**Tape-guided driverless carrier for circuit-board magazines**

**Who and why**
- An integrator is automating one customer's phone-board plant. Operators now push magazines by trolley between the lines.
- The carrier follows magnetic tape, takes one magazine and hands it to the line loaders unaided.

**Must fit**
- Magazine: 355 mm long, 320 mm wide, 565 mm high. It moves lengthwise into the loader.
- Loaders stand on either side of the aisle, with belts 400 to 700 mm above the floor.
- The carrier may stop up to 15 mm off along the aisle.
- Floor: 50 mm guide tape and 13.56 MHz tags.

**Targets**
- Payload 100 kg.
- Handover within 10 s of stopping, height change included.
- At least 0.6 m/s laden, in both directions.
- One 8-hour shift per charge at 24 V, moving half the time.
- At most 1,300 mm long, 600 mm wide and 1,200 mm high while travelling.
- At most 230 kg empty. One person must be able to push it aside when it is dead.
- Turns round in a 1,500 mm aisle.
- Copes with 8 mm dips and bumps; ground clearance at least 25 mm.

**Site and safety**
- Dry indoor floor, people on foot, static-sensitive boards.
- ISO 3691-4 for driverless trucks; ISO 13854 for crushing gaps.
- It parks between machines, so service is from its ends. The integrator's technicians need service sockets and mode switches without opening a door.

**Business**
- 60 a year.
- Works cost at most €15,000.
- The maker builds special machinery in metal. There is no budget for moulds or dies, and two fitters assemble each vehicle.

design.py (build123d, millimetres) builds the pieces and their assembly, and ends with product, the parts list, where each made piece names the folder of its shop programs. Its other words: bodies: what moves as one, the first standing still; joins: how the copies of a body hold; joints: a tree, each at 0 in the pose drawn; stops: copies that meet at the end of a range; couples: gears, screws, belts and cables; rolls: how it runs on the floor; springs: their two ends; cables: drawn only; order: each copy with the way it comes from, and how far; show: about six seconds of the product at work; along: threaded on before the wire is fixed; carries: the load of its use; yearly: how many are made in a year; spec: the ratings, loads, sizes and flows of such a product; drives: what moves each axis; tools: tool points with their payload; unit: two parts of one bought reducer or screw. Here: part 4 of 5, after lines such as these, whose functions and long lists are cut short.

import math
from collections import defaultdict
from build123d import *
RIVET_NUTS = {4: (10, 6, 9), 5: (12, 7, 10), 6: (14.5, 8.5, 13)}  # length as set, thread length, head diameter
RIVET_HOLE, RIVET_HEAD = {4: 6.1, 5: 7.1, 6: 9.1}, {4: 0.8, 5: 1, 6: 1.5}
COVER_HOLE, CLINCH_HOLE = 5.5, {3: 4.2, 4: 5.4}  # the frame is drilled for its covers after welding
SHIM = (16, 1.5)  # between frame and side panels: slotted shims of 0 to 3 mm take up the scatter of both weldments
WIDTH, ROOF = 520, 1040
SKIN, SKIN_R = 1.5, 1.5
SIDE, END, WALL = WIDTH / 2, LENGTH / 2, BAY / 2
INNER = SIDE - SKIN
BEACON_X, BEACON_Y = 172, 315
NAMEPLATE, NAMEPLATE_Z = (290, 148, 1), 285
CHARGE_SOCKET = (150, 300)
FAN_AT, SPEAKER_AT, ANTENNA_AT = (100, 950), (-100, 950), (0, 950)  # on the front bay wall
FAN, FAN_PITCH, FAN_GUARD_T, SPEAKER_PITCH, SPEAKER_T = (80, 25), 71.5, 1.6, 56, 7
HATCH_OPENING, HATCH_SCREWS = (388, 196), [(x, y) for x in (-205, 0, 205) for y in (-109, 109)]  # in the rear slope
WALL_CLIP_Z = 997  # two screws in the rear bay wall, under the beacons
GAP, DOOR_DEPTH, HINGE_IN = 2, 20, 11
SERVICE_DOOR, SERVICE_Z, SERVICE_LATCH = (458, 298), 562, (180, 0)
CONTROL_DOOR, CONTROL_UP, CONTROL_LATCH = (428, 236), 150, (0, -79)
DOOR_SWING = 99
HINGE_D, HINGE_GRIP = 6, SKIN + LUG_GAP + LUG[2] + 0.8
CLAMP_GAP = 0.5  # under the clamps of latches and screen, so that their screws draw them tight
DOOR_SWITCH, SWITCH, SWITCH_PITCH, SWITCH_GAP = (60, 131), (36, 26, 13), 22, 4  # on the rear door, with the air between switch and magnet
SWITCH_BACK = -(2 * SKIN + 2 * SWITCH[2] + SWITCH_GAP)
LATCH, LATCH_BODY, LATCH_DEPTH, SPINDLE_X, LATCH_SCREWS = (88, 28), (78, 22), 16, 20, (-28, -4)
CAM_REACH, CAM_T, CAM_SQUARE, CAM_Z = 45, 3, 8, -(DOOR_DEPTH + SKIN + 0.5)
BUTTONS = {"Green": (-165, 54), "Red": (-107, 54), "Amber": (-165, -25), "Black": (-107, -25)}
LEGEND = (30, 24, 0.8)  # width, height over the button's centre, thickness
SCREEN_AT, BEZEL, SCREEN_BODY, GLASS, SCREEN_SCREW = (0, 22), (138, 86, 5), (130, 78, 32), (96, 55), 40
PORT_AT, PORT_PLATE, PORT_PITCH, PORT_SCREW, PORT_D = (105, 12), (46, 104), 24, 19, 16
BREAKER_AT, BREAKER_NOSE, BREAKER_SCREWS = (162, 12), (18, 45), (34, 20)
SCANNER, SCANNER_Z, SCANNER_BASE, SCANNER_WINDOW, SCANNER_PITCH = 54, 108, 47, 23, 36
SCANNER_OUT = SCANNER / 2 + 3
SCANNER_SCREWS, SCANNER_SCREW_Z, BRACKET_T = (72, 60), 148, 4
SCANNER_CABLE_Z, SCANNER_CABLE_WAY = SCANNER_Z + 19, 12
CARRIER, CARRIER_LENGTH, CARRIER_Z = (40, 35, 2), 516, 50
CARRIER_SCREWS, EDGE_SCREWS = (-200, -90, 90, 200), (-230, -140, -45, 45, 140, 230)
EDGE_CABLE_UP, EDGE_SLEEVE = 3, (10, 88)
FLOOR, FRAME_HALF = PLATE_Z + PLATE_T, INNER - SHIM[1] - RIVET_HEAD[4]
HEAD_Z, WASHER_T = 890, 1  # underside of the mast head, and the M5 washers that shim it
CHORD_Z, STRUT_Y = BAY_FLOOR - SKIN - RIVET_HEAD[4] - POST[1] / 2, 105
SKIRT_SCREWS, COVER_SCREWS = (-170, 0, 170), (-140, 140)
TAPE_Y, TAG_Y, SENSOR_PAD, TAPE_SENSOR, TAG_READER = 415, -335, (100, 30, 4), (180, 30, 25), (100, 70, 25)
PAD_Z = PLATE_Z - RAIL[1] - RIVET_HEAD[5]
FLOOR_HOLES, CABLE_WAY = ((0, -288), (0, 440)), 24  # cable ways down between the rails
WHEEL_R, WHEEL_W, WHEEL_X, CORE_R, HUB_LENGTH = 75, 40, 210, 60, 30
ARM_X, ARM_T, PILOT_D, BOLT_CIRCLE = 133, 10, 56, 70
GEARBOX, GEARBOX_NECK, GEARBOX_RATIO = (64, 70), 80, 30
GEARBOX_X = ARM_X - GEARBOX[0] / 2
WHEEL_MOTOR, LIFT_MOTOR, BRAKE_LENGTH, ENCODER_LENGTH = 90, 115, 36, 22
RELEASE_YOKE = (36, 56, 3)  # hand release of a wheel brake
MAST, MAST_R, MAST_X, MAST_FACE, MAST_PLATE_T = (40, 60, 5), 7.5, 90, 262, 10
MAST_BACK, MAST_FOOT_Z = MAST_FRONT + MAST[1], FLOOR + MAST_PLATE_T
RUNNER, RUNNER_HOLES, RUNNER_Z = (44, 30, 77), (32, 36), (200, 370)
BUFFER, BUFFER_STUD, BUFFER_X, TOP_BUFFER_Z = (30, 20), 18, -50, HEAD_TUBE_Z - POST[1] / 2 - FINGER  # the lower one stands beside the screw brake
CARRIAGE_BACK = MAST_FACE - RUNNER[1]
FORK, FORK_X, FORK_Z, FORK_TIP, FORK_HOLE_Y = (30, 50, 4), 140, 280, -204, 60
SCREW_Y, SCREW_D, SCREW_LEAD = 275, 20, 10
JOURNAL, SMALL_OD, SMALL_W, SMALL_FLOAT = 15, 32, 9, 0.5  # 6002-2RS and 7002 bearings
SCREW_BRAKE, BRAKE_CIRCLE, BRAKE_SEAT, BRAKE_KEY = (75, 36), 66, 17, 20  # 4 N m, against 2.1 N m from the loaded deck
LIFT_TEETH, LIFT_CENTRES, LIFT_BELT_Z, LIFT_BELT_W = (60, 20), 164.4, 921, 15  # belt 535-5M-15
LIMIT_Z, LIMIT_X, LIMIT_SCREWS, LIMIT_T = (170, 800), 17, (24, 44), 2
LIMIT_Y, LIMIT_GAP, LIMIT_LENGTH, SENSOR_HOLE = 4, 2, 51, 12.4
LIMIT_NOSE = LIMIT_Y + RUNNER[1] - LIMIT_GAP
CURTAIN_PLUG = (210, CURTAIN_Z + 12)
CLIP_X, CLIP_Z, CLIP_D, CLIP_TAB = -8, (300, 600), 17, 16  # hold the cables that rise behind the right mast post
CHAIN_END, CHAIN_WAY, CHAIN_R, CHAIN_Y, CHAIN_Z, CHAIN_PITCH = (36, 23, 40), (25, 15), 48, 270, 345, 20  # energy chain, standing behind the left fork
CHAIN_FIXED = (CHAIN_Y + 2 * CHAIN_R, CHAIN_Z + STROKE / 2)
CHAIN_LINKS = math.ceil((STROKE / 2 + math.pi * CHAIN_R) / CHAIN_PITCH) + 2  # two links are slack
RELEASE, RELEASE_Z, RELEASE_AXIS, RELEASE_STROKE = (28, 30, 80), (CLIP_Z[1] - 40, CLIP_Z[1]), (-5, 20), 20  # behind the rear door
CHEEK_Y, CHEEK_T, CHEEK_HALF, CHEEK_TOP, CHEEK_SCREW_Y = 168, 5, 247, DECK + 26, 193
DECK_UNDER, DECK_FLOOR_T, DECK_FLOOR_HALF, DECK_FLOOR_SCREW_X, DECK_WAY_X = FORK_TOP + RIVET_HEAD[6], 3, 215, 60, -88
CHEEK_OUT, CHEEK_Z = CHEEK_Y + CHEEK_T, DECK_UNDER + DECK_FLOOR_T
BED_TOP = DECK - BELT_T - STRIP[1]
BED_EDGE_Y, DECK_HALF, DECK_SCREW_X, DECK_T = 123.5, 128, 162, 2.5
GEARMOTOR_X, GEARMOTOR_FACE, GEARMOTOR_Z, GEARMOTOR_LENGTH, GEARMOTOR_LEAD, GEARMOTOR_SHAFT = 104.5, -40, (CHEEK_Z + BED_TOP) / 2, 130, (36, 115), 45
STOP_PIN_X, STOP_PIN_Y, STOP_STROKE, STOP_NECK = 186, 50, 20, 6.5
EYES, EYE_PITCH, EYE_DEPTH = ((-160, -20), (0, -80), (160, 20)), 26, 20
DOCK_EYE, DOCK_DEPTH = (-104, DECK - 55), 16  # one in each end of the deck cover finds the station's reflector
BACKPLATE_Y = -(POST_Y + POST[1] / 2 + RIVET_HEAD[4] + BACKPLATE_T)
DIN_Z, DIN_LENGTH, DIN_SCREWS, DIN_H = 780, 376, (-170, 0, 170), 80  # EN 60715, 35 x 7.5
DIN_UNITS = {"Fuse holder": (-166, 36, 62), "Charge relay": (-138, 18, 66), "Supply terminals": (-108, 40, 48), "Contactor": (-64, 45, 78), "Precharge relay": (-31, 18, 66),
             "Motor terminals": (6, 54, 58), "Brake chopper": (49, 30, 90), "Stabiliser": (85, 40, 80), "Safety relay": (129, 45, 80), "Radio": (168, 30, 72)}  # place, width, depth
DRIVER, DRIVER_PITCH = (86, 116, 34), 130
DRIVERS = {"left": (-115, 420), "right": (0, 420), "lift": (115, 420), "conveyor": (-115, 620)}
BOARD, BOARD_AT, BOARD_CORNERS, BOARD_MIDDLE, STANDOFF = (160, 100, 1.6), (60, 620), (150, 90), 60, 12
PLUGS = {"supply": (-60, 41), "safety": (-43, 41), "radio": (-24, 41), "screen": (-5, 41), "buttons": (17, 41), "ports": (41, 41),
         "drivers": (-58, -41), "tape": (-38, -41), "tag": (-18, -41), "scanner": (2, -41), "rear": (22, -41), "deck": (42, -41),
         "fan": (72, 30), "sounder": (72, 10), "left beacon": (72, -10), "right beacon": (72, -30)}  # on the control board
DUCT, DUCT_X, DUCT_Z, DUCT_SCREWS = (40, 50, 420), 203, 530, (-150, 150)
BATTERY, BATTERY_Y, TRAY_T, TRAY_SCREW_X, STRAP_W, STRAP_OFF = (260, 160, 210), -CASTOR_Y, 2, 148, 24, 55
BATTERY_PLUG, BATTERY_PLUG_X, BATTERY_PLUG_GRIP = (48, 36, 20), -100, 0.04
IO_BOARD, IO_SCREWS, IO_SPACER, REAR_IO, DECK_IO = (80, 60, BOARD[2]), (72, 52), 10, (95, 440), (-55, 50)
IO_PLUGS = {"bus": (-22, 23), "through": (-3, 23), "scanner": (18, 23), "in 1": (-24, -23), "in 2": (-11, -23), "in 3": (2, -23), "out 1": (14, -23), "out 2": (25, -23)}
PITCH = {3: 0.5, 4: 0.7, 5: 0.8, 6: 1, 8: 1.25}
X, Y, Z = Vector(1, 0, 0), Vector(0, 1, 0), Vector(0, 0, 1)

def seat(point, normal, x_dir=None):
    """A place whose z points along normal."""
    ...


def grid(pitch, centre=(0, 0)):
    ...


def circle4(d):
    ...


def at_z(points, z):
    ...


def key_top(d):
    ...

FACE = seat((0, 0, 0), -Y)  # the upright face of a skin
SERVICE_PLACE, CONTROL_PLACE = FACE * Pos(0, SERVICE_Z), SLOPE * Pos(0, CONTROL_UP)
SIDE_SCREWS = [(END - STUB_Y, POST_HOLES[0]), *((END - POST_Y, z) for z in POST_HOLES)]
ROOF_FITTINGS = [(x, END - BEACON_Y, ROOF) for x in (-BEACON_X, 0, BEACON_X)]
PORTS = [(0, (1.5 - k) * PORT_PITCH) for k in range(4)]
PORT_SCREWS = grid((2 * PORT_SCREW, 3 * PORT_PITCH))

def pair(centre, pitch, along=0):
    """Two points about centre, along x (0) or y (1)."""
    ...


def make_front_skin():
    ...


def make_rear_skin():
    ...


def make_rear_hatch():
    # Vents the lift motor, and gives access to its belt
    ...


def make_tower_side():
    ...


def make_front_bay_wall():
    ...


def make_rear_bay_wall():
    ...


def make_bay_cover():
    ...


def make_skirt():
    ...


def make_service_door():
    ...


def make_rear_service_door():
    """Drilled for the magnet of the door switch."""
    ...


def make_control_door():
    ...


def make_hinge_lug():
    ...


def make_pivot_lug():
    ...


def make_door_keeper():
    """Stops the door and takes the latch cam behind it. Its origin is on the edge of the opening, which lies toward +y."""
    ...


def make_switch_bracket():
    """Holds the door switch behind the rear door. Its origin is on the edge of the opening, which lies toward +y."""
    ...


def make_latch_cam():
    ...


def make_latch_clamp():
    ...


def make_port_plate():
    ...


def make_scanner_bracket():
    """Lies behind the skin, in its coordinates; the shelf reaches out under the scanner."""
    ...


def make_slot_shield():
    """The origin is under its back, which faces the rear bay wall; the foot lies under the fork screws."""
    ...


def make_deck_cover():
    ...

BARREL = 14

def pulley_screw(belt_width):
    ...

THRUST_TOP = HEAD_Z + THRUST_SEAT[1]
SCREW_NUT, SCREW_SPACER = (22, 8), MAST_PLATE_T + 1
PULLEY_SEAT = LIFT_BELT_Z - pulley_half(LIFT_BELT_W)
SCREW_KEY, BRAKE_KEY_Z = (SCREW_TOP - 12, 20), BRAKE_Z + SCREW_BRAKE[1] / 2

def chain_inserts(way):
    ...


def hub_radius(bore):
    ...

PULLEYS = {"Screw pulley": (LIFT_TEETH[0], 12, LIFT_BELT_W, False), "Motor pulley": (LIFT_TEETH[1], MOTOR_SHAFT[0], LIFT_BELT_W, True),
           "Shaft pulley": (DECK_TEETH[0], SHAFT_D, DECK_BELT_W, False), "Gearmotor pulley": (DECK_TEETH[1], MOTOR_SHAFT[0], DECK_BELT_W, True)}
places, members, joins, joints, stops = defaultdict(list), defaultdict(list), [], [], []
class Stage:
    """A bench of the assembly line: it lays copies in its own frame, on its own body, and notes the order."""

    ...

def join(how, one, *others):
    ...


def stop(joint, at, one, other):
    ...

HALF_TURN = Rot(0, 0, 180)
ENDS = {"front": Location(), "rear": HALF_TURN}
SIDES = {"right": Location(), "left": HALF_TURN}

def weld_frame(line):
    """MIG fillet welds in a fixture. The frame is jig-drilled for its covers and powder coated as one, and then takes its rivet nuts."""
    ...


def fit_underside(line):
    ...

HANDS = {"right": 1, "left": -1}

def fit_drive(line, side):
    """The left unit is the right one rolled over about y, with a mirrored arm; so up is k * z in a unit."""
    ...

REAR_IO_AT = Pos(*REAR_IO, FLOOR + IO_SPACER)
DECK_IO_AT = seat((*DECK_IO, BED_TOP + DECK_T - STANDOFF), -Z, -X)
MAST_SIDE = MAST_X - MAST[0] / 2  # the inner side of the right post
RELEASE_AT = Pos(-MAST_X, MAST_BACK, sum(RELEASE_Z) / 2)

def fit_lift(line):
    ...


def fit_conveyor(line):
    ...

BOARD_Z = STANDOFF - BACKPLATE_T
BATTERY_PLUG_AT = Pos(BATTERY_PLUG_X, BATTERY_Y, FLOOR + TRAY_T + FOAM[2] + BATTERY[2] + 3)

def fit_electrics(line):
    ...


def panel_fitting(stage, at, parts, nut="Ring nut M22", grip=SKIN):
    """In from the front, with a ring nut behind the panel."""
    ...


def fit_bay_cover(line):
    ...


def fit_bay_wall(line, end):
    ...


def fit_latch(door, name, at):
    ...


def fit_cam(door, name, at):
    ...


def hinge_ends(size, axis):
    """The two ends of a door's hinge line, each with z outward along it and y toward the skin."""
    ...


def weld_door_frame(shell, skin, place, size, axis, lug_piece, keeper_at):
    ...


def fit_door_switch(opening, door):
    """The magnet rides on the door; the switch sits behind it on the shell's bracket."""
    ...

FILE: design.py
def hang_service_door(shell, end, skin, keeper):
    name, latch = f"{end} door", f"{end} latch"
    opening, latch_at = shell.within(SERVICE_PLACE), Pos(*SERVICE_LATCH) * Rot(0, 0, 90)
    middle, ends = hinge_ends(SERVICE_DOOR, Y)
    door = opening.aside(body=name)
    leaf = door.put("Rear service door" if end == "rear" else "Service door")
    fit_latch(door, latch, latch_at)
    if end == "rear":
        fit_door_switch(opening, door)
    for at in ends:
        opening.within(at).put("Hinge washer", Pos(0, 0, 0.2), -Z, 15)
    opening.add(name, door, Z, 35)
    for at in ends:
        hinge = opening.within(at)
        hinge.put("Hinge pin", Pos(0, 0, -SKIN), -Z, 12)
        hinge.put("Hinge clip", Pos(0, 0, HINGE_GRIP - SKIN + 0.05) * Rot(0, 0, 90), -Y, 15)
    fit_cam(opening, latch, latch_at)
    opening.joint(name, "hinge", "chassis", middle, -Y, range=[0, DOOR_SWING], after={latch: 90}, holds_by="hand")
    stop(name, 0, leaf, keeper)
    stop(name, DOOR_SWING, leaf, skin)


def hang_control_door(shell, skin, keeper):
    name, latch = "control door", "control latch"
    opening = shell.within(CONTROL_PLACE)
    middle, ends = hinge_ends(CONTROL_DOOR, X)
    door = opening.aside(body=name)
    leaf = door.put("Control door")
    fit_latch(door, latch, Pos(*CONTROL_LATCH))
    for colour, at in BUTTONS.items():
        door.put("Legend plate", Pos(*at), Z, 10)
        panel_fitting(door, Pos(*at, LEGEND[2]), ["Button body", f"{colour} cap"], grip=SKIN + LEGEND[2])
    screen, back = door.within(Pos(*SCREEN_AT)), -SCREEN_BODY[2] - CLAMP_GAP - SKIN
    screen.unit([("Screen case", Location()), ("Screen glass", Location())], Z, 45)
    screen.put("Screen clamp", seat((0, 0, back), -Z), -Z, 40)
    screen.screws("Button screw M4x10", at_z(pair((0, 0), 2 * SCREEN_SCREW), back), -Z)
    ports = door.within(Pos(*PORT_AT))
    join("press", leaf, *ports.each("Clinch nut M3", [seat(p, -Z) for p in at_z(PORT_SCREWS, -SKIN)], -Z, 5))
    ports.put("Port plate", Location(), Z, 15)
    ports.screws("Button screw M3x6", at_z(PORT_SCREWS, SKIN), Z)
    for piece, at in zip(("Service socket", "Mode switch", "Mode switch", "Service socket"), PORTS):
        panel_fitting(ports, Pos(*at, SKIN), [piece], "Ring nut M16")
    breaker = door.within(Pos(*BREAKER_AT))
    breaker.unit([("Breaker body", Location()), ("Breaker lever", Location())], -Z, 60)
    breaker.screws("Button screw M3x6", at_z(grid(BREAKER_SCREWS), 0), Z)
    opening.add(name, door, Z, 65)
    for at, lug_name in zip(ends, ("Pivot lug-1", "Pivot lug-2")):
        pivot = opening.within(at).unit([("Friction pivot case", Location()), ("Friction pivot shaft", Location(), name)], Z, 12)
        join("press", lug_name, pivot[0])
    fit_cam(opening, latch, Pos(*CONTROL_LATCH))
    opening.joint(name, "hinge", "chassis", middle, -X, range=[0, DOOR_SWING], after={latch: 90}, holds_by=pivot)
    stop(name, 0, leaf, keeper)
    stop(name, DOOR_SWING, leaf, skin)


SCANNER_AT = Pos(0, -SCANNER_OUT, SCANNER_Z)

def fit_tower(line, end):
    here = line.within(ENDS[end] * Pos(0, -END, 0))
    shell = here.aside()
    skin = shell.put(f"{end.title()} skin")
    for x, way in ((-SIDE, -X), (INNER, X)):  # TIG corner seams, ground flush
        join("weld", skin, shell.put("Tower side", seat((x, 0, 0), X), way, 10))
    service_keeper = weld_door_frame(shell, skin, SERVICE_PLACE, SERVICE_DOOR, Y, "Hinge lug", Pos(SERVICE_DOOR[0] / 2 + GAP, SPINDLE_X) * Rot(0, 0, 90))
    if end == "front":
        hang_control_door(shell, skin, weld_door_frame(shell, skin, CONTROL_PLACE, CONTROL_DOOR, X, "Pivot lug", Pos(SPINDLE_X, -CONTROL_DOOR[1] / 2 - GAP)))
        join("glue", skin, shell.put("Nameplate", FACE * Pos(0, NAMEPLATE_Z), -Y, 15))
    else:
        switch_edge = Pos(DOOR_SWITCH[0], SERVICE_DOOR[1] / 2 + GAP) * HALF_TURN
        join("weld", skin, shell.within(SERVICE_PLACE).put("Switch bracket", switch_edge, -Z, 40))
        hatch = shell.within(CONTROL_PLACE)
        join("press", skin, *hatch.each("Clinch nut M4", [seat(p, -Z) for p in at_z(HATCH_SCREWS, -SKIN)], -Z, 5))
        hatch.put("Rear hatch", Location(), Z, 15)
        hatch.screws("Button screw M4x6", at_z(HATCH_SCREWS, SKIN), Z)
        panel_fitting(shell, FACE * Pos(*CHARGE_SOCKET), ["Charge socket", "Charge cap"])
    hang_service_door(shell, end, skin, service_keeper)
    for at, parts in zip(ROOF_FITTINGS, (["Beacon base", "Beacon lens"], ["Stop body", "Stop mushroom"], ["Beacon base", "Beacon lens"])):
        panel_fitting(shell, Pos(*at), parts)
    bracket = shell.put("Scanner bracket", Location(), Y, 65)
    join("press", bracket, shell.put("Scanner bush", seat((0, SKIN + BRACKET_T, SCANNER_CABLE_Z), Y), Y, 10))
    shell.screws("Button screw M4x6", [(x, 0, z) for x, z in grid(SCANNER_SCREWS, (0, SCANNER_SCREW_Z))], -Y)
    shell.unit([(f"Scanner {part}", SCANNER_AT) for part in ("base", "display", "window", "cap")], -Y, 60)
    shell.screws("Button screw M4x10", at_z(pair((0, -SCANNER_OUT), SCANNER_PITCH), SCANNER_Z - BRACKET_T), -Z)
    here.add(f"{end} tower", shell, -Y, 310)
    for k in (-1, 1):
        for way, screws in ((Y, SIDE_SCREWS[:1]), (-Y, SIDE_SCREWS[1:])):  # from inside, through the doors
            here.each("Slotted shim", [seat((k * (INNER - SHIM[1]), y, z), X * k, -way) for y, z in screws], way, 30)
        here.screws("Button screw M4x16", [(k * SIDE, y, z) for y, z in SIDE_SCREWS], X * k)

    bumper = here.within(Pos(0, -CARRIER[0] / 2, CARRIER_Z))
    carrier = bumper.put("Bumper carrier", Location(), -Y, 60)
    bumper.rivet_nuts(carrier, 4, [(x, -CARRIER[0] / 2, 0) for x in EDGE_SCREWS], -Y)
    bumper.screws("Button screw M6x20", [(x, CARRIER[0] / 2 - CARRIER[2], 0) for x in CARRIER_SCREWS], -Y)
    join("press", carrier, *[bumper.put("Carrier plug", seat(X * (k * CARRIER_LENGTH / 2), X * k), X * k, 15) for k in (-1, 1)])
    edge = bumper.within(seat((0, -CARRIER[0] / 2 - RIVET_HEAD[4], 0), -Y))
    rail = edge.put("Edge rail", Location(), Z, 30)
    edge.screws("Button screw M4x12", [(x, 0, 2) for x in EDGE_SCREWS], Z)
    join("press", rail, edge.put("Cable sleeve", Pos(0, EDGE_CABLE_UP, 2), Z, EDGE_SLEEVE[1] + 15))
    join("snap", rail, edge.put("Safety edge", Location(), Z, 30))


def assemble():
    line = Stage()
    weld_frame(line)
    fit_underside(line)
    springs = [fit_drive(line, side) for side in SIDES]
    fit_bay_cover(line)
    fit_electrics(line)
    fit_bay_wall(line, "front")
    fit_lift(line)
    fit_bay_wall(line, "rear")
    fit_conveyor(line)
    for end in ENDS:
        fit_tower(line, end)
    for turn in SIDES.values():
        side = line.within(turn)
        side.each("Slotted shim", [seat((INNER - SHIM[1], y, CHORD_Z), X, -Z) for y in SKIRT_SCREWS], X, 10)
        side.put("Skirt", Pos(SIDE, 0, 0), X, 30)
        side.screws("Button screw M4x16", [(SIDE, y, CHORD_Z) for y in SKIRT_SCREWS], X)
    return line.steps, springs


ORDER, SPRINGS = assemble()


# ================================================================ cables
# They lie in the ducts, on the base plate and along the mast, on stick-on tie mounts; ties and the service loops at the control door are left out
RED, BLUE, DARK, ORANGE, SIGNAL, YELLOW, GREEN = "#c02020 rubber", "#203c9c rubber", "black rubber", "#e06a10 rubber", "#8a8d90 rubber", "#d8c020 rubber", "#2f8f4f rubber"


def wire(d, finish, *corners):
    """A cable through corners, each bent to over three diameters. A corner is a point on the chassis, or (body, point)."""
    bodies, points = zip(*[(c[0], Vector(c[1])) if isinstance(c, tuple) and isinstance(c[0], str) else ("chassis", Vector(c)) for c in corners])
    ways = [(b - a).normalized() for a, b in zip(points, points[1:])]
    through = [(bodies[0], points[0], ways[0])]
    for body, corner, before, after in zip(bodies[1:], points[1:], ways, ways[1:]):
        tangent = 3.3 * d * math.tan(math.radians(before.get_angle(after)) / 2)
        through += [(body, corner - before * tangent, before), (body, corner + after * tangent, after)][:1 + (tangent > 0.5)]
    through.append((bodies[-1], points[-1], ways[-1]))
    return {"d": d, "finish": finish, "through": [[body, [round(v, 2) for v in p], [round(v, 4) for v in way]] for body, p, way in through]}


def on_plate(x, z, out=30):
    """A point in front of the backplate."""
    return Vector(x, BACKPLATE_Y - out, z)


def on_door(x, y, z):
    return "control door", (Pos(0, -END, 0) * CONTROL_PLACE * Pos(x, y, z)).position


def by_hinge(x, z):
    """A point on the chassis behind the control door's hinge, from where a cable runs along the hinge and twists."""
    return on_door(x, CONTROL_DOOR[1] / 2 - HINGE_IN - 8, z)[1]


def on_deck(*points):
    return [("lift", p) for p in points]


def terminal(unit, dx, to_z, out=30):
    """The first two corners of a lead from a unit on the DIN rail, up or down to to_z."""
    x = DIN_UNITS[unit][0] + dx
    return [on_plate(x, DIN_Z + math.copysign(DIN_H / 2, to_z - DIN_Z), out), on_plate(x, to_z, out)]


def driver(name, dx, to_z, out=18):
    x, z = DRIVERS[name]
    return [on_plate(x + dx, z + math.copysign(DRIVER[1] / 2, to_z - z), out), on_plate(x + dx, to_z, out)]


def plug(name, out):
    x, z = (a + b for a, b in zip(BOARD_AT, PLUGS[name]))
    return [on_plate(x, z, BOARD_Z + BOARD[2]), on_plate(x, z, out)]


def ducted(name, slot, lane, out, to_z):
    """From a plug on the board through a slot into the right duct, and along that to to_z."""
    start = plug(name, out)
    jog = [on_plate(start[0].X, slot, out)] * (abs(start[0].Z - slot) > 1)
    return [*start, *jog, on_plate(DUCT_X + lane, slot, out), on_plate(DUCT_X + lane, to_z, out)]


def bridge(d, finish, one, other, to_z, out):
    """A lead between two terminals, each as (unit, dx), above or below the DIN rail."""
    return wire(d, finish, *terminal(*one, to_z, out), *terminal(*other, to_z, out)[::-1])


def from_relay(k, to_z):
    """The safety relay's lower lead number k, through the top slot of the right duct and down that to to_z."""
    layer, row = divmod(k, 3)
    slot, out, lane = 714.5 - 4.5 * row, 10.5 + 4.5 * layer, DUCT_X + 15 - 5 * row
    return [*terminal("Safety relay", 14 - 9 * row, slot, out), on_plate(lane, slot, out), on_plate(lane, to_z, out)]


LAYERS = (FLOOR + 5, FLOOR + 14, FLOOR + 22)  # of the loom on the base plate


def trunk(start, middle, across, side):
    """On from the end of start: rearward between the drive units, then out to one side of the mast."""
    _, y, z = start[-1]
    return [*start, (middle, y, z), (middle, across, z), (side, across, z)]


RISER = {"motor": (-4.3, 0), "brake": (1, -6), "encoder": (1, 5.5), "stop": (2, -1), "left": (5.5, 3.5), "right": (6.5, 0), "limit": (5.5, -3.5)}  # places in the P clips


def riser(name, start):
    """From start, behind the mast's foot, up through the clips on the right post."""
    (x, y), (_, back, z) = (a + b for a, b in zip(RISER[name], (MAST_X + CLIP_X, MAST_BACK + CLIP_D / 2 + 1.5))), start
    return [start, (x, back, z), (x, y, z + 60), (x, y, CLIP_Z[1] + 30)]


MAIN, CORES = 6.5, {1: 2.6, 2.5: 3.6, 4: 4.2}  # over the insulation: 10 mm2, and the single cores by their mm2


def power_cables():
    plug_x, _, plug_z = (BATTERY_PLUG_AT * Pos(-BATTERY_PLUG[0] / 2, 0, BATTERY_PLUG[2] / 2)).position
    battery = lambda dy, lane, out, to_z: [(plug_x, BATTERY_Y + dy, plug_z), (lane, BATTERY_Y + dy, plug_z), on_plate(lane, plug_z, out), on_plate(lane, to_z, out)]
    breaker = lambda dy, deep, y: [on_door(BREAKER_AT[0], y, deep), on_door(BREAKER_AT[0], BREAKER_AT[1] + dy, deep), on_door(BREAKER_AT[0], BREAKER_AT[1] + dy, -56)]
    supply, motors, fuses, relay = "Supply terminals", "Motor terminals", "Fuse holder", "Safety relay"
    charge_x, charge_z = -CHARGE_SOCKET[0], CHARGE_SOCKET[1]
    charge = [*terminal("Charge relay", 0, 710, 36), on_plate(-DUCT_X - 12, 710, 36), on_plate(-DUCT_X - 12, LAYERS[0], 36)]
    cables = [
        wire(MAIN, RED, *battery(-9, -DUCT_X - 2, 24, 898), on_plate(-70, 898, 24), by_hinge(-70, -52), *breaker(28, -80, 84)),
        wire(MAIN, DARK, *battery(9, -DUCT_X + 6, 24, 710), *terminal(supply, -13, 710, 24)[::-1]),
        wire(MAIN, RED, *terminal(supply, -4, 885), on_plate(-60, 885), by_hinge(-60, -60), *breaker(-28, -90, 84)),
        bridge(MAIN, RED, (supply, 4), ("Contactor", 4), 843, 30),
        bridge(MAIN, RED, ("Contactor", 4), (motors, -18), 716, 37),
        bridge(MAIN, DARK, (supply, 13), (motors, -18), 856, 37),
        bridge(CORES[1], RED, ("Contactor", -4), ("Precharge relay", -4), 832, 20),
        bridge(CORES[1], RED, ("Precharge relay", -4), (motors, -18), 728, 12),
        *(bridge(CORES[2.5], colour, (motors, 9), ("Brake chopper", 0), 834, out) for colour, out in ((RED, 30), (DARK, 36))),
        bridge(CORES[4], RED, (supply, 4), (fuses, 0), 722, 12),
        bridge(CORES[2.5], RED, (fuses, -9), ("Charge relay", -4), 834, 30),
        bridge(CORES[2.5], DARK, (supply, -13), ("Charge relay", -7), 834, 36),
        wire(9, DARK, *trunk(charge, -48, 166, -206), (-206, 440, LAYERS[0]), (charge_x, 440, charge_z - 60), (charge_x, 440, charge_z), (charge_x, END - 30, charge_z)),
        bridge(3, YELLOW, ("Charge relay", 4), (relay, 14), 876, 12),
        bridge(CORES[1], RED, (fuses, 9), ("Stabiliser", -13), 868, 18),
        bridge(CORES[1], DARK, (supply, -13), ("Stabiliser", -13), 868, 24),
        bridge(4, DARK, ("Stabiliser", 0), (relay, -14), 836, 30),
        bridge(5, YELLOW, (relay, -5), ("Contactor", 13), 856, 12),
        bridge(3, YELLOW, (relay, -14), ("Precharge relay", 4), 846, 12),
        wire(4, DARK, *terminal("Stabiliser", -9, 700), on_plate(BOARD_AT[0] + PLUGS["supply"][0], 700), *plug("supply", 30)[::-1]),
    ]
    for colour, out in ((RED, 19), (DARK, 24)):
        cables.append(wire(CORES[1], colour, *terminal(motors, -9, 706, out), *driver("conveyor", 25, 706, out)[::-1]))
        for name, area, dx, slot, down, level, to in (("left", 2.5, 0, 700, -60, 505, -30), ("right", 2.5, 9, 694, -52, 505, 10), ("lift", 4, 18, 688, -44, 520, 10)):
            cables.append(wire(CORES[area], colour, *terminal(motors, dx, slot, out), on_plate(down, slot, out), on_plate(down, level, out), *driver(name, to, level, out)[::-1]))
    return cables


def motor_plugs(length):
    """Name, diameter and colour of the motor, brake and encoder cables, and each plug's distance from the flange and from the axis."""
    return (("motor", 8, ORANGE, length - 14, 40), ("brake", 4, DARK, length + BRAKE_LENGTH / 2, 36), ("encoder", 5, GREEN, length + BRAKE_LENGTH + ENCODER_LENGTH / 2, 36))


def motor_cables():
    cables = []
    for side, hand in HANDS.items():
        x, arm = hand * GEARBOX_X, f"{side} arm"
        for k, (_, d, colour, back, out) in enumerate(motor_plugs(WHEEL_MOTOR)):
            level, y = 172 - 13 * k, -GEARBOX_NECK - back
            start = driver(side, 20 - 14 * k if hand > 0 else x - DRIVERS[side][0], level, 18 if hand > 0 else 28 - 9 * k)
            cables.append(wire(d, colour, *start, *[(x, start[0].Y, level)] * (hand > 0), (x, y, level), (arm, (x, y, WHEEL_R + out))))
        # Bowden cable from the release knob to the yoke of the brake
        (top_x, top_y, top_z), x, z = (RELEASE_AT * Pos(*RELEASE_AXIS, -RELEASE[2] / 2)).position + X * 4 * hand, x - 13 * hand, WHEEL_R + RELEASE_YOKE[1] - 4
        yoke, across, lane, back = 2 + RELEASE_YOKE[2] - GEARBOX_NECK - WHEEL_MOTOR - BRAKE_LENGTH, 180 + 4 * hand, -160 + 3 * hand, 396 - 3 * hand
        cables.append(wire(5, DARK, (top_x, top_y, top_z), (top_x, top_y, z), (top_x, back, z), (lane, back, z), (lane, across, z), (x, across, z), (arm, (x, yoke, z))))
    for k, (name, d, colour, back, out) in enumerate(motor_plugs(LIFT_MOTOR)):
        side, z, behind = 166 + 9 * k, HEAD_Z - back, 372 - 9 * k
        up = riser(name, (side, 390 + 7 * k, LAYERS[0]))
        cables.append(wire(d, colour, *trunk(driver("lift", 12 * k - 12, LAYERS[0], 28 - 8 * k), 50 - 8 * k, 166 + 8 * k, side), *up,
                           (up[-1][0], behind, 690), (up[-1][0], behind, z), (LIFT_CENTRES, behind, z), (LIFT_CENTRES, SCREW_Y + out, z)))
    brake = (0, SCREW_Y + SCREW_BRAKE[0] / 2 + 6, BRAKE_KEY_Z)
    cables.append(wire(6, GREEN, *trunk(driver("lift", 26, LAYERS[1], 28), 48, 166, 158), (158, 386, LAYERS[1]), (0, 386, LAYERS[1]), (0, 350, BRAKE_KEY_Z), brake))
    return cables


FORK_EXIT = FORK_HOLE_Y - 4


def to_deck(start, middle, off):
    """Round the mast, up its chain guide, through the energy chain and into the left fork; off is the cable's place in the chain."""
    x, z, side, level, half = off - FORK_X, FORK_Z + off, -190 + off, start[-1].Z, CHAIN_END[2] / 2
    before = [*trunk(start, middle, 180 + off, side), (side, 420 - off, level), (x, 420 - off, level), (x, CHAIN_FIXED[0], level), (x, CHAIN_FIXED[0], CHAIN_FIXED[1] + half)]
    return before, on_deck((x, CHAIN_Y, CHAIN_Z + half), (x, CHAIN_Y, z), (x, FORK_EXIT, z))


def chained(d, finish, way, *rest):
    """The bend between the two ends of the chain rolls with the lift."""
    cable = wire(d, finish, *way[0])
    return {**cable, "through": cable["through"] + wire(d, finish, *way[1], *rest)["through"]}


def io_plug(board, name, z):
    """From a plug of an I/O board straight out to the height z."""
    start = (board * Pos(*IO_PLUGS[name], IO_BOARD[2])).position
    return [start, Vector(start.X, start.Y, z)]


def deck_cables():
    low, eye_z, motor_z, bus_z = GEARMOTOR_Z, BED_TOP - EYE_DEPTH, CHEEK_Z + 13, CHEEK_Z + 21
    lead = lambda name, z=low: io_plug(DECK_IO_AT, name, z)
    round_motor = lambda start, dx, y, x: [*start, (start[0].X + dx, y, start[1].Z), (x, y, start[1].Z)]
    to_eye = lambda k: [(*EYES[k], low), (*EYES[k], eye_z)]
    bus, left, socket_y = lead("bus", bus_z), lead("out 2"), GEARMOTOR_FACE + GEARMOTOR_LEAD[1]
    motor = [*driver("conveyor", -20, 530), on_plate(-DUCT_X - 2, 530, 18), on_plate(-DUCT_X - 2, 500, 14), on_plate(-DUCT_X - 2, LAYERS[0], 14)]
    cables = [
        chained(7, ORANGE, to_deck(motor, -36, -4.5),
                *on_deck((DECK_WAY_X + 2, FORK_EXIT, FORK_Z - 4.5), (DECK_WAY_X + 2, FORK_EXIT, motor_z), (10, FORK_EXIT, motor_z), (40, socket_y, low), (GEARMOTOR_X - GEARMOTOR_LEAD[0], socket_y, low))),
        chained(6, SIGNAL, to_deck(ducted("deck", 530, 4, 36, LAYERS[1]), -26, 4.5), *on_deck((DECK_WAY_X - 6, FORK_EXIT, FORK_Z + 4.5), (DECK_WAY_X - 6, FORK_EXIT, bus_z), *bus[::-1])),
        wire(4, DARK, *on_deck(*left, (-STOP_PIN_X + 40, STOP_PIN_Y, low), (12.5 - STOP_PIN_X, STOP_PIN_Y, low))),
        wire(4, DARK, *on_deck(*round_motor(lead("out 1"), 0, 106, STOP_PIN_X), (STOP_PIN_X, STOP_PIN_Y + 12.5, low))),
        wire(3, SIGNAL, *on_deck(*lead("in 3"), *to_eye(0))),
        wire(3, SIGNAL, *on_deck(*lead("in 2"), *to_eye(1))),
        wire(3, SIGNAL, *on_deck(*round_motor(lead("in 1"), 20, 98, EYES[2][0]), *to_eye(2))),
    ]
    # The links of the energy chain are drawn as one round hose
    ends = (("chassis", CHAIN_FIXED, 1), ("lift", (CHAIN_Y, CHAIN_Z), -1))
    cables.append({"d": CHAIN_END[1], "finish": "black plastic", "through": [[body, [-FORK_X, y, z + CHAIN_END[2] / 2], [0, 0, way]] for body, (y, z), way in ends]})
    for k in (-1, 1):
        cables.append(wire(3, SIGNAL, *on_deck(*round_motor([p + X * 2 * k for p in lead("scanner", DOCK_EYE[1])], 0, DOCK_EYE[0], k * (CHEEK_HALF - DECK_T - DOCK_DEPTH)))))
    return cables


EDGE_FOOT = END + CARRIER[0] + RIVET_HEAD[4] + 6


def front_cables():
    hole, sensor_top, roof, (curtain_x, curtain_z) = FLOOR_HOLES[0][1], PAD_Z - SENSOR_PAD[2], 965, CURTAIN_PLUG
    up = lambda start, x, level: [*start, (x, hole, start[-1].Z), (x, hole, level)]
    door = lambda start, x, level: [*start, on_plate(140, start[-1].Z, 36), by_hinge(140, level + 30), on_door(x, 84, level)]
    scanner = lambda start, x, y: [*start, (start[-1].X, y, SCANNER_CABLE_Z), (x, y, SCANNER_CABLE_Z), (x, -END - 3, SCANNER_CABLE_Z)]
    curtain = lambda start, x: [*start, (x, start[-1].Y, curtain_z), (x, 2 - WALL, curtain_z)]
    (gx, gy), (rx, _), (_, ay) = BUTTONS["Green"], BUTTONS["Red"], BUTTONS["Amber"]
    jumper = lambda a, b, back, deep: wire(3, BLUE, on_door(*a, back), on_door(*a, deep), on_door(*b, deep), on_door(*b, back))
    contacts = LEGEND[2] - 40
    ports = [(PORT_AT[0] + x, PORT_AT[1] + y) for x, y in PORTS]
    cables = [
        wire(4, SIGNAL, *up(ducted("tape", 550, 12, 44, 250), 7, 76), (0, -TAPE_Y, 76), (0, -TAPE_Y, sensor_top)),
        wire(4, SIGNAL, *up(ducted("tag", 550, 6, 44, 240), 0, 70), (0, TAG_Y, 70), (0, TAG_Y, sensor_top)),
        wire(4, SIGNAL, *scanner(ducted("scanner", 550, -2, 38, SCANNER_CABLE_Z), -2.2, -486)),
        wire(4, YELLOW, *scanner(from_relay(9, SCANNER_CABLE_Z), 2.2, -491)),
        wire(4, YELLOW, *up(from_relay(10, 230), -7, 88), (0, -452, 88), (0, -452, CARRIER_Z + EDGE_CABLE_UP), (0, -EDGE_FOOT, CARRIER_Z + EDGE_CABLE_UP)),
        wire(4, YELLOW, *curtain(from_relay(1, 270), curtain_x)),
        wire(4, YELLOW, *curtain(from_relay(2, curtain_z), -curtain_x)),
        wire(4, YELLOW, *terminal("Safety relay", 5, roof), (0, BACKPLATE_Y - 30, roof), (0, -BEACON_Y, roof), (0, -BEACON_Y, ROOF - 40)),
        wire(3, YELLOW, *door(terminal("Safety relay", -14, 898, 38), -60, -78), on_door(-60, ay, -78), on_door(rx + 5, ay, -78), on_door(rx + 5, ay, contacts)),  # reset
        wire(4, YELLOW, *plug("safety", 36), on_plate(BOARD_AT[0] + PLUGS["safety"][0], 722, 36), *terminal("Safety relay", -14, 722, 36)[::-1]),
        wire(4, SIGNAL, *plug("radio", 30), on_plate(BOARD_AT[0] + PLUGS["radio"][0], 696, 30), *terminal("Radio", 0, 696, 30)[::-1]),
        wire(3, DARK, *terminal("Radio", 0, 900, 16), on_plate(ANTENNA_AT[0], 900, 16), on_plate(*ANTENNA_AT, 16), (ANTENNA_AT[0], -WALL - 20, ANTENNA_AT[1])),
        wire(3, DARK, *ducted("fan", 650, -8, 30, FAN_AT[1]), on_plate(170, FAN_AT[1], 30), (170, -WALL - 14, FAN_AT[1]), (FAN_AT[0] + FAN[0] / 2, -WALL - 14, FAN_AT[1])),
        wire(3, DARK, *ducted("sounder", 630, -4, 30, 912), on_plate(SPEAKER_AT[0], 912, 30), on_plate(*SPEAKER_AT, 30), (SPEAKER_AT[0], -WALL - SKIN - 26, SPEAKER_AT[1])),
        wire(4, SIGNAL, *door(ducted("buttons", 690, 0, 36, 905), -60, -60), on_door(gx, 84, -60), on_door(gx, gy, -60), on_door(gx, gy, contacts)),
        wire(4, SIGNAL, *door(ducted("screen", 690, 6, 42, 912), -60, -66), on_door(-60, SCREEN_AT[1] + 26, -66), on_door(SCREEN_AT[0], SCREEN_AT[1] + 26, -66), on_door(SCREEN_AT[0], SCREEN_AT[1] + 26, -38)),
        wire(4, SIGNAL, *door(ducted("ports", 690, 12, 36, 919), -60, -72), on_door(-60, ports[0][1], -72), on_door(*ports[0], -72), on_door(*ports[0], SKIN - 26)),
        jumper((gx + 5, gy), (rx, gy), contacts, -52), jumper((rx, gy - 5), (rx, ay), contacts, -52), jumper((rx - 5, ay), (gx, ay), contacts, -52),
        *(jumper((x + 3 * (-1) ** k, y), (x + 3 * (-1) ** k, y - PORT_PITCH), SKIN - 26, -38) for k, (x, y) in enumerate(ports[:3])),
    ]
    for name, slot, lane, x in (("left beacon", 610, 2, -BEACON_X), ("right beacon", 590, 10, BEACON_X)):
        cables.append(wire(3, DARK, *ducted(name, slot, lane, 30, roof + 20), on_plate(x, roof + 20, 30), (x, -BEACON_Y, roof + 20), (x, -BEACON_Y, ROOF - 24)))
    return cables


def driver_cables():
    """CAN and logic supply, looped through all drivers; torque-off and brake supply, looped through those of lift and wheels; the conveyor's own torque-off."""
    can = [*plug("drivers", 30), on_plate(BOARD_AT[0] + PLUGS["drivers"][0], 540), *driver("lift", 30, 540, 30)[::-1]]
    safe = [*from_relay(5, 510), *driver("lift", 38, 510, 15)[::-1]]
    cables = [wire(4, BLUE, *can), wire(4, YELLOW, *safe)]
    for colour, out, dx in ((BLUE, 12, 30), (YELLOW, 7, 38)):
        cables += [wire(4, colour, *driver(one, -dx, 496, out), *driver(other, dx, 496, out)[::-1]) for one, other in (("lift", "right"), ("right", "left"))]
    cables.append(wire(4, BLUE, *(driver(name, 15, 520, 12)[0] for name in ("left", "conveyor"))))
    cables.append(wire(4, YELLOW, *from_relay(11, 530), on_plate(140, 530, 24), on_plate(100, 530, 12), *driver("conveyor", 23, 530, 12)[::-1]))
    return cables


def rear_cables():
    hole, edge_z, (_, middle, top), (curtain_x, curtain_z) = FLOOR_HOLES[1][1], CARRIER_Z + EDGE_CABLE_UP, LAYERS, CURTAIN_PLUG
    lead = lambda name, z: io_plug(REAR_IO_AT, name, z)
    to_roof = lambda up, y, z: [*up, (*up[-1][:2], 840), (up[-1][0], y, 870), (up[-1][0], y, z)]
    limit_x, nose = MAST_SIDE - LIMIT_X, CARRIAGE_BACK + LIMIT_GAP + LIMIT_LENGTH
    door_y, door_z = END + SWITCH_BACK + SKIN + SWITCH[2] / 2, SERVICE_Z + DOOR_SWITCH[1]
    bus, tape, scanner, lower, upper, release = lead("bus", 150), lead("through", 152), lead("scanner", 160), lead("in 1", LIMIT_Z[0]), lead("in 2", 200), lead("in 3", 220)
    upper_rise, switch = riser("limit", (upper[0].X, 385, 200))[2:], (RELEASE_AT * Pos(9, RELEASE_AXIS[1], -RELEASE[2] / 2)).position
    cables = [
        wire(6, SIGNAL, *trunk(ducted("rear", 530, 10, 44, middle), 24, 190, 196), (196, 400, middle), (196, bus[0].Y, 150), *bus[::-1]),
        wire(4, YELLOW, *trunk(from_relay(3, middle), 14, 198, 184), (184, 400, middle), (184, hole + 7, 145), (0, hole + 7, 145), (0, hole + 7, edge_z), (0, EDGE_FOOT, edge_z)),
        wire(4, YELLOW, *to_roof([*trunk(from_relay(4, middle), 34, 180, 170), *riser("stop", (170, 395, middle))], 354, 970), (0, 354, 970), (0, BEACON_Y, 970), (0, BEACON_Y, ROOF - 40)),
        wire(4, YELLOW, *trunk(from_relay(6, top), 14, 198, 204), (204, 492, top), (2.2, 492, SCANNER_CABLE_Z), (2.2, END + 3, SCANNER_CABLE_Z)),
        wire(4, SIGNAL, *tape, (0, hole, 152), (0, hole, 78), (0, TAPE_Y - 2, 78), (0, TAPE_Y - 2, PAD_Z - SENSOR_PAD[2])),
        wire(4, SIGNAL, *scanner, (80, 486, 160), (40, 486, SCANNER_CABLE_Z), (-2.2, 486, SCANNER_CABLE_Z), (-2.2, END + 3, SCANNER_CABLE_Z)),
        wire(3, SIGNAL, *lower, (limit_x, 390, LIMIT_Z[0]), (limit_x, nose, LIMIT_Z[0])),
        wire(3, SIGNAL, *upper, *upper_rise, (*upper_rise[-1][:2], LIMIT_Z[1]), (limit_x, upper_rise[-1][1], LIMIT_Z[1]), (limit_x, nose, LIMIT_Z[1])),
        wire(3, SIGNAL, *release, (switch.X, switch.Y, 220), switch),
        wire(4, YELLOW, (-6, BEACON_Y, ROOF - 40), (-6, BEACON_Y, 970), (-6, 385, 970), (-6, 385, door_z), (-6, door_y, door_z), (SWITCH[0] / 2 - DOOR_SWITCH[0], door_y, door_z)),  # from the stop button to the door switch
    ]
    for k, hand in ((7, 1), (8, -1)):
        x = hand * curtain_x
        cables.append(wire(4, YELLOW, *trunk(from_relay(k, top), 10 + 14 * hand, 190, x), (x, 245, top), (x, 245, curtain_z), (x, WALL - 2, curtain_z)))
    for name, (side, hand) in zip(("out 1", "out 2"), HANDS.items()):  # each with a loop through its clip, so that the shell can be drawn off
        start, x, y, z = lead(name, 210), hand * BEACON_X, WALL + SKIN + CLIP_D / 2 + 1.5, WALL_CLIP_Z - CLIP_TAB
        up, turn = to_roof([*start, *riser(side, start[-1])[2:]], 362 + 3 * hand, z), x + 28 * hand
        cables.append(wire(3, DARK, *up, (up[-1][0] + 6 * hand, y, z), (turn, y, z), (turn, BEACON_Y, z), (x, BEACON_Y, z), (x, BEACON_Y, ROOF - 24)))
    return cables


CABLES = power_cables() + motor_cables() + deck_cables() + front_cables() + driver_cables() + rear_cables()


# ================================================================ the parts list
IVORY, FRAME_GREY = "#dcd9cd paint", "#5a6068 paint"
BLACK, GREY = "black plastic", "#b9bcc0 plastic"
SHEET, STEEL, ALUMINIUM = "steel DC01", "mild steel S235", "aluminium 6061-T6"


def made(material, finish, *names):
    return {name: {"folder": name.lower().replace(" ", "_"), "material": material, "finish": finish} for name in names}


def bought(what, material, parts):
    """One unit; each part is name: (finish, grams) or (finish, grams, threads)."""
    return {name: {"bought": what, "material": material, **dict(zip(("finish", "grams", "threads"), part))} for name, part in parts.items()}


def taps(d, points, normal, depth, pitch=None, male=False):
    return [{"male": male, "d": d, "pitch": pitch or PITCH[d], "from": list(p), "to": list(Vector(p) - normal * depth)} for p in points]


def barrel(d):
    return taps(d, [(0, 0, 0)], Z, BARREL, 1.5 if d == 22 else 1, male=True)


def motor(kind, what, stator, rotor):
    return bought(what, "steel", {f"{kind} stator": ("black paint", stator), f"{kind} rotor": ("steel", rotor), f"{kind} brake": ("#74787c paint", 420), f"{kind} encoder": (BLACK, 70)})


def rivet_nut(d, grams):
    length, thread, _ = RIVET_NUTS[d]
    return bought(f"flat-head rivet nut M{d}, knurled shank", "steel", {f"Rivet nut M{d}": ("zinc steel", grams, taps(d, [(0, 0, thread - length)], Z, thread))})


def pulley(name, profile, grams):
    teeth, bore, belt_width, flanged = PULLEYS[name]
    screw = taps(4, [(hub_radius(bore), 0, pulley_screw(belt_width))], X, hub_radius(bore) - key_top(bore) - 0.3)
    return bought(f"toothed pulley {profile}-{belt_width}, {teeth} teeth, {'two' if flanged else 'no'} flanges, bore {bore} with keyway", "aluminium", {name: ("aluminium", grams, screw)})


SCREW_STANDARDS = {"Cap screw": "ISO4762", "Button screw": "ISO7380", "Countersunk screw": "ISO10642", "Set screw": "ISO4026", "Hex bolt": "ISO4017", "Lock nut": "ISO10511"}
FASTENERS = {name: f"{standard} {name.split()[-1]}" for name in places for kind, standard in SCREW_STANDARDS.items() if name.startswith(kind)}

PIECES = {
    **made(SHEET, IVORY, "Front skin", "Rear skin", "Rear hatch", "Tower side", "Front bay wall", "Rear bay wall", "Bay cover", "Skirt", "Service door", "Control door",
           "Hinge lug", "Pivot lug", "Door keeper", "Scanner bracket", "Deck cover", "Slot shield", "Rear service door", "Switch bracket"),
    **made(SHEET, "white paint", "Port plate"),
    **made(SHEET, "zinc steel", "Latch cam", "Latch clamp", "Screen clamp", "Limit bracket", "Belt guard", "Chain guide", "Chain bracket"),
    **made("stainless steel 304", "stainless steel", "Nameplate", "Bumper carrier", "Load fence"),
    **made(STEEL, FRAME_GREY, "Base plate", "Base rail", "End tube", "Outrigger", "Tower post", "Corner post", "Head tube", "Bay chord", "Chord strut", "Spring bridge",
           "Mast foot", "Mast post", "Rail pad", "Mast head", "Carriage plate", "Lift fork", "Buffer seat"),
    **made(STEEL, "zinc steel", "Swing arm", "Left swing arm", "Spring shelf", "Jack block", "Conveyor cheek", "Deck floor", "Motor plate"),
    **made("steel C45", "blackened steel", "Pivot pin", "Axle housing", "Axle", "Wheel core", "Thrust housing", "Drive shaft", "Idler shaft"),
    **made("free-cutting steel 11SMnPb30", "zinc steel", "Hinge pin", "Inner spacer", "Outer spacer", "End washer", "Spring rod"),
    **made("phosphor bronze", "bronze", "Pivot bush"),
    **made("spring steel", "blackened steel", "Suspension spring"),
    **made(ALUMINIUM, "aluminium", "Pivot block", "Nut block", "Foot housing", "Bearing block", "Belt drum", "Belt bed"),
    **made("aluminium 5052-H32", "aluminium", "Sensor pad"),
    **made("HDPE", "white plastic", "Wear strip"),
    **made("galvanised steel DX51D", "zinc steel", "Backplate", "Battery tray", "Battery strap"),
    **made("FR4", "green", "Control board", "IO board"),

    **{name: {"bought": standard} for name, standard in FASTENERS.items()},
    **{f"Washer M{d}": {"bought": f"ISO7089 M{d}"} for d in (5, 8)},
    "Hinge washer": {"bought": "NYLON M6"},
    "Hinge clip": {"bought": "DIN6799 4"},
    **{f"Clinch nut M{d}": {"bought": f"CLINCH M{d}"} for d in CLINCH_HOLE},
    **rivet_nut(4, 1.3), **rivet_nut(5, 2), **rivet_nut(6, 4.3),
    "Standoff": {"bought": f"STANDOFF M3x{STANDOFF}"},
    **{f"Axle bearing {part} ring": {"bought": "BEARING 6204"} for part in ("inner", "outer")},
    **{f"Shaft bearing {part} ring": {"bought": "BEARING 6002"} for part in ("inner", "outer")},
    **bought("angular-contact ball bearing 7002", "steel", {"Thrust bearing inner ring": ("steel", 10), "Thrust bearing outer ring": ("steel", 22)}),
    **bought("square bearing lock nut M15x1 with set screw", "steel", {"Bearing nut": ("blackened steel", 19, taps(JOURNAL, [(0, 0, SCREW_NUT[1])], Z, SCREW_NUT[1], 1))}),
    **bought("bearing spacer 20 x 15.1 x 11", "steel", {"Screw spacer": ("blackened steel", 12)}),
    **bought("parallel key DIN 6885 A 6x6x40", "steel", {"Gearbox key": ("steel", 11)}),
    **bought("parallel key DIN 6885 A 6x6x22", "steel", {"Wheel key": ("steel", 6), "Shaft key": ("steel", 6)}),
    **bought("parallel key DIN 6885 A 4x4x20", "steel", {"Screw key": ("steel", 2.4)}),
    **bought("parallel key DIN 6885 A 5x5x20", "steel", {"Brake key": ("steel", 3.7)}),
    **bought("slotted shim 16 x 16 for M4, from a set of 0.5 to 3 mm", "stainless steel", {"Slotted shim": ("stainless steel", 2.5)}),
    **bought("ring nut M22x1.5", "PA6", {"Ring nut M22": (BLACK, 2, taps(22, [(0, 0, 6)], Z, 6, 1.5))}),
    **bought("ring nut M16x1", "brass", {"Ring nut M16": ("chrome", 4, taps(PORT_D, [(0, 0, 4)], Z, 4, 1))}),
    **bought("open cable bush for a 24 mm hole", "PA6", {"Cable bush": (BLACK, 1.2)}),
    **bought("open cable bush for a 12 mm hole", "PA6", {"Scanner bush": (BLACK, 0.4)}),
    **bought("flanged polyamide sleeve 10 x 8 x 88", "PA6", {"Cable sleeve": (BLACK, 2.7)}),
    **bought("spacer sleeve 10 x 5.3 x 30", "steel", {"Bolt sleeve": ("zinc steel", 13)}),
    **bought("spacer sleeve 10 x 5.3 x 45", "steel", {"Guard sleeve": ("zinc steel", 20)}),
    **bought("rubber-lined P clip 17 mm", "steel", {"Cable clip": ("zinc steel", 8)}),
    **bought("self-adhesive EPDM foam strip 20 x 4", "foam", {"Foam strip": ("black rubber", 2)}),
    **bought("spacer sleeve 6 x 3.2 x 10", "brass", {"Board spacer": ("chrome", 2)}),
    **bought("thin nut M12x1", "brass", {"Sensor nut": ("chrome", 4, taps(12, [(0, 0, 4)], Z, 4, 1))}),

    **bought("swivel plate castor 75 mm, polyurethane, double ball race, 150 kg", "steel",
             {"Castor plate": ("zinc steel", 240), "Castor fork": ("zinc steel", 380), "Castor wheel": ("#b8402a plastic", 230)}),
    **bought("press-on polyurethane tyre 150 x 40 x 120, 93 Shore A, on a steel band", "polyurethane", {"Tyre": ("#e8892b rubber", 620)}),
    **bought("right-angle planetary gearbox 30:1, 20 mm hollow shaft, 40 N m, lip seals", "aluminium", {
        "Gearbox case": ("aluminium", 1400, taps(5, at_z(circle4(BOLT_CIRCLE), GEARBOX[0] / 2), Z, 15) + taps(5, [(x, -GEARBOX_NECK, z) for x, z in circle4(BOLT_CIRCLE)], -Y, 14)),
        "Gearbox output": ("steel", 280), "Gearbox input": ("steel", 260)}),
    **motor("Wheel motor", "brushless servo motor 24 V 200 W 3000 rpm 0.64 N m, with 1.5 N m spring brake, hand release and 1000-line encoder", 850, 400),
    **motor("Lift motor", "brushless servo motor 24 V 400 W 3000 rpm 1.27 N m, with 2 N m spring brake and 2500-line encoder", 1150, 550),
    **bought("pull handle for two Bowden cables, with detent and 24 V switch", "aluminium", {"Release body": ("black paint", 150), "Release knob": ("#c8202a plastic", 55)}),
    **bought("polyurethane spring tube 20 x 10", "rubber", {"Bump sleeve": ("#d9a520 rubber", 24)}),
    **bought("conductive rubber drag strap", "rubber", {"Drag strap": ("black rubber", 7)}),
    **bought("profile rail 20 x 760", "steel", {"Guide rail": ("steel", 1680)}),
    **bought("ball runner block size 20 with wipers", "steel", {"Guide runner": ("steel", 300, taps(5, [(x, -RUNNER[1], z) for x, z in grid(RUNNER_HOLES)], -Y, 8))}),
    **bought("ball screw 20 x 10 with flanged nut and machined ends", "steel", {
        "Ball screw": ("steel", 1800, taps(JOURNAL, [(0, 0, PULLEY_SEAT)], Z, PULLEY_SEAT - THRUST_TOP - SCREW_SPACER + 2, 1, male=True)), "Ball nut": ("steel", 400)}),
    **bought("spring-applied hollow-shaft brake 4 N m, 24 V 16 W, with pulse encoder", "steel", {
        "Screw brake body": ("#74787c paint", 850, taps(4, at_z(circle4(BRAKE_CIRCLE), 0), -Z, 10)), "Screw brake hub": ("steel", 130)}),
    **bought(f"energy chain 25 x 15, R48, {CHAIN_LINKS} links of {CHAIN_PITCH} mm: fixed end link with tie comb", "PA6", {"Chain fixed end": (BLACK, 22, taps(4, chain_inserts(Y), Y, (CHAIN_END[1] - CHAIN_WAY[1]) / 2))}),
    **bought(f"energy chain 25 x 15, R48, {CHAIN_LINKS} links of {CHAIN_PITCH} mm: moving end link with tie comb", "PA6", {"Chain moving end": (BLACK, 22, taps(4, chain_inserts(-X), -X, (CHAIN_END[0] - CHAIN_WAY[0]) / 2))}),
    **pulley("Screw pulley", "HTD 5M", 335), **pulley("Motor pulley", "HTD 5M", 40), **pulley("Shaft pulley", "AT5", 90), **pulley("Gearmotor pulley", "AT5", 65),
    **bought("toothed belt HTD 535-5M-15", "rubber", {"Lift belt": ("black rubber", 30)}),
    **bought("polyurethane toothed belt 25 AT5/340 with steel cords", "rubber", {"Deck belt": ("#d8d2bc rubber", 29)}),
    **bought("endless antistatic flat belt 25 x 2 x 1045 with nylon underside", "rubber", {"Conveyor belt": ("#2c7a4b rubber", 65)}),
    **bought("brushless DC motor 24 V 60 W with 50:1 planetary gearhead, 60 rpm, 8.2 N m", "aluminium", {
        "Gearmotor case": ("#74787c paint", 1850, taps(5, at_z(circle4(BOLT_CIRCLE), 0), Z, 11)), "Gearmotor shaft": ("steel", 72)}),

    **bought("rubber buffer 30 x 20 with M6 stud", "rubber", {"Lift buffer": ("black rubber", 28, taps(6, [(0, 0, 0)], Z, BUFFER_STUD, male=True))}),
    **bought("safety light curtain, type 4, 14 mm, 640 high: sender 24 V 2 W", "aluminium", {"Curtain sender": ("#e6c21e paint", 300)}),
    **bought("safety light curtain, type 4, 14 mm, 640 high: receiver 24 V 2 W", "aluminium", {"Curtain receiver": ("#e6c21e paint", 300)}),
    **bought("inductive proximity switch M12, 24 V, 4 mm", "brass", {"Limit switch": ("chrome", 30, taps(12, [(0, 0, LIMIT_NOSE)], Z, LIMIT_LENGTH, 1, male=True))}),
    **bought("spring-raised solenoid stop pin 24 V 12 W, 20 mm stroke", "steel", {
        "Stop solenoid": ("zinc steel", 150, taps(PORT_D, [(0, 0, STOP_NECK)], Z, STOP_NECK, 1, male=True)), "Stop pin": ("steel", 45)}),
    **bought("diffuse photoelectric sensor 24 V", "PBT", {"Load sensor": (BLACK, 15, taps(3, at_z(pair((0, 0), EYE_PITCH, 1), 0), Z, 7))}),
    **bought("retro-reflective photoelectric sensor 24 V, narrow beam", "PBT", {"Dock sensor": (BLACK, 12, taps(3, at_z(pair((0, 0), EYE_PITCH, 1), 0), Z, 7))}),

    **bought("push button 22 mm, 24 V 3 A", "PA6", {"Button body": (BLACK, 25, barrel(22)), "Green cap": ("#1f9a5a plastic", 2), "Red cap": ("#c8202a plastic", 2),
                                                 "Amber cap": ("#eba81c plastic", 2), "Black cap": (BLACK, 2)}),
    **bought("legend plate for 22 mm control devices", "aluminium", {"Legend plate": ("aluminium", 1.5)}),
    **bought("emergency stop button 22 mm, two break contacts, 24 V 3 A", "PA6", {"Stop body": ("#e6b41e plastic", 35, barrel(22)), "Stop mushroom": ("#b01c18 plastic", 12)}),
    **bought("green LED beacon 24 V 2 W", "PC", {"Beacon base": ("#a9d8bd plastic", 35, barrel(22)), "Beacon lens": ("#c8f7dc plastic", 22)}),
    **bought("touchscreen 4.3 inch, 24 V 4 W", "ABS", {"Screen case": ("#8f9094 plastic", 250, taps(4, at_z(pair((0, 0), 2 * SCREEN_SCREW), -SCREEN_BODY[2]), -Z, 9)),
                                                     "Screen glass": ("#fbfbf0 plastic", 25)}),
    **bought("panel socket RJ45, M16", "PA6", {"Service socket": (BLACK, 12, barrel(PORT_D))}),
    **bought("coded magnetic safety switch 24 V, two contacts, 8 mm: switch", "PBT", {"Door switch": (BLACK, 25, taps(4, at_z(pair((0, 0), SWITCH_PITCH), 0), Z, 9))}),
    **bought("coded magnetic safety switch 24 V, two contacts, 8 mm: magnet", "PBT", {"Door magnet": (BLACK, 20, taps(4, at_z(pair((0, 0), SWITCH_PITCH), 0), Z, 9))}),
    **bought("toggle switch 16 mm, 24 V 3 A", "PA6", {"Mode switch": (BLACK, 12, barrel(PORT_D))}),
    **bought("panel circuit breaker, one pole, 60 V DC 63 A", "PA6", {"Breaker body": ("#a3a2ac plastic", 110, taps(3, at_z(grid(BREAKER_SCREWS), -SKIN), Z, 6)), "Breaker lever": ("#28349a plastic", 3)}),
    **bought("flush quarter-turn cabinet latch with detent and lock", "zinc", {
        "Latch body": ("chrome", 110, taps(4, [(x, 0, -LATCH_DEPTH) for x in LATCH_SCREWS], -Z, 9)),
        "Latch handle": ("chrome", 45, taps(5, [(0, 0, CAM_Z - CAM_T + 0.2)], -Z, 11.8))}),
    **bought("torque hinge insert 3.5 N m, knurled neck", "steel", {"Friction pivot case": ("zinc steel", 22), "Friction pivot shaft": ("steel", 15)}),
    **bought("laser obstacle scanner 24 V 3 W, 3 m field, two fail-safe stop outputs", "PC", {"Scanner base": ("#d3d0c8 plastic", 110, taps(4, at_z(pair((0, 0), SCANNER_PITCH), 0), -Z, 8)),
                                                                "Scanner display": (BLACK, 1), "Scanner window": ("#1c1210 plastic", 45), "Scanner cap": ("#d3d0cc plastic", 12)}),
    **bought("aluminium C rail for safety edges, 28 x 13", "aluminium", {"Edge rail": ("aluminium", 145)}),
    **bought("pressure-sensitive safety edge 28 mm, two channels, 24 V", "rubber", {"Safety edge": ("black rubber", 260)}),
    **bought("ribbed tube plug 40 x 35", "LDPE", {"Carrier plug": (GREY, 6)}),
    **bought("magnetic tape sensor, 16 points, CAN, 24 V 1.5 W", "aluminium", {"Tape sensor": (BLACK, 220)}),
    **bought("RFID tag reader 13.56 MHz, CAN, 24 V 2 W", "ABS", {"Tag reader": ("#2a56a8 plastic", 190)}),
    **bought("puck antenna 2.4 GHz", "ABS", {"Antenna": (BLACK, 45, barrel(22))}),
    **bought("touch-proof charging socket 30 V 20 A, two poles and two pilots, with cap", "PA6", {"Charge socket": (BLACK, 35, barrel(22)), "Charge cap": ("black rubber", 4)}),
    **bought("fan 80 x 25, 24 V 2 W", "PBT", {"Fan": (BLACK, 80)}),
    **bought("wire finger guard 80 mm", "steel", {"Fan guard": ("chrome", 18)}),
    **bought("warning sounder 24 V 2 W", "ABS", {"Speaker": (BLACK, 90)}),
    **bought("LiFePO4 battery 24 V 50 Ah with protection board, thermistor, 80 A fuse and handle", "ABS", {"Battery": ("#24456e plastic", 12500)}),
    **bought("keyed battery plug, two poles, 120 A", "PC", {"Battery plug": ("#c8202a plastic", 60)}),
    **bought("DIN rail 35 x 7.5, EN 60715", "steel", {"DIN rail": ("zinc steel", 125)}),
    **bought("fuse holder 60 V DC with fuses of 25 A and 7.5 A", "PA6", {"Fuse holder": ("white plastic", 70)}),
    **bought("terminal block, plus and minus, 76 A", "PA6", {"Supply terminals": (GREY, 110)}),
    **bought("fused terminal block 76 A with fuses of 30, 20, 20 and 10 A", "PA6", {"Motor terminals": (GREY, 160)}),
    **bought("DC contactor 80 A with mirror contact, coil 24 V 3 W", "PA6", {"Contactor": ("#50555a plastic", 420)}),
    **bought("precharge relay with 10 ohm resistor, coil 24 V 0.5 W", "PA6", {"Precharge relay": (GREY, 80)}),
    **bought("two-pole charge relay 30 V DC 25 A, coil 24 V 1 W", "PA6", {"Charge relay": (GREY, 110)}),
    **bought("brake chopper 30 V with 1.5 ohm resistor, 50 W, 600 W for 3 s", "aluminium", {"Brake chopper": ("aluminium", 280)}),
    **bought("DC-DC stabiliser 24 V to 24 V, 150 W", "aluminium", {"Stabiliser": ("aluminium", 450)}),
    **bought("configurable safety relay 24 V 3 W, PL d, 20 inputs, 4 safe outputs of 2 A", "PA6", {"Safety relay": ("#e6c21e plastic", 230)}),
    **bought("wireless LAN client 24 V 3 W", "aluminium", {"Radio": ("#2a56a8 paint", 220)}),
    **bought("servo driver 24 V, 15 A, 30 A peak, logic supply 24 V 2 W, CAN, safe torque off, brake output", "aluminium", {"Wheel driver": ("#30343a paint", 430)}),
    **bought("servo driver 24 V, 25 A, 50 A peak, logic supply 24 V 2 W, CAN, safe torque off, two brake outputs, two encoder inputs", "aluminium", {"Lift driver": ("#30343a paint", 460)}),
    **bought("brushless motor driver 24 V, 5 A, 10 A peak, logic supply 24 V 2 W, CAN, safe torque off", "aluminium", {"Conveyor driver": ("#30343a paint", 360)}),
    **bought("slotted wire duct 40 x 50", "PVC", {"Wire duct": (GREY, 110)}),
}
for name in ("Lift belt", "Deck belt", "Conveyor belt", "Hinge clip"):
    PIECES[name]["flexible"] = True


def copies(name, piece):
    return [at * piece for at in places[name]]


if __name__ == "__main__":
    assembly = Compound(children=[
        *copies("Front skin", make_front_skin()),  # Front skin
        *copies("Rear skin", make_rear_skin()),  # Rear skin
        *copies("Rear hatch", make_rear_hatch()),  # Rear hatch
        *copies("Tower side", make_tower_side()),  # Tower side
        *copies("Front bay wall", make_front_bay_wall()),  # Front bay wall
        *copies("Rear bay wall", make_rear_bay_wall()),  # Rear bay wall
        *copies("Bay cover", make_bay_cover()),  # Bay cover
        *copies("Skirt", make_skirt()),  # Skirt
        *copies("Service door", make_service_door()),  # Service door
        *copies("Rear service door", make_rear_service_door()),  # Rear service door
        *copies("Control door", make_control_door()),  # Control door
        *copies("Hinge lug", make_hinge_lug()),  # Hinge lug
        *copies("Pivot lug", make_pivot_lug()),  # Pivot lug
        *copies("Door keeper", make_door_keeper()),  # Door keeper
        *copies("Switch bracket", make_switch_bracket()),  # Switch bracket
        *copies("Scanner bracket", make_scanner_bracket()),  # Scanner bracket
        *copies("Deck cover", make_deck_cover()),  # Deck cover
        *copies("Slot shield", make_slot_shield()),  # Slot shield
        *copies("Port plate", make_port_plate()),  # Port plate
        *copies("Latch cam", make_latch_cam()),  # Latch cam
        *copies("Latch clamp", make_latch_clamp()),  # Latch clamp
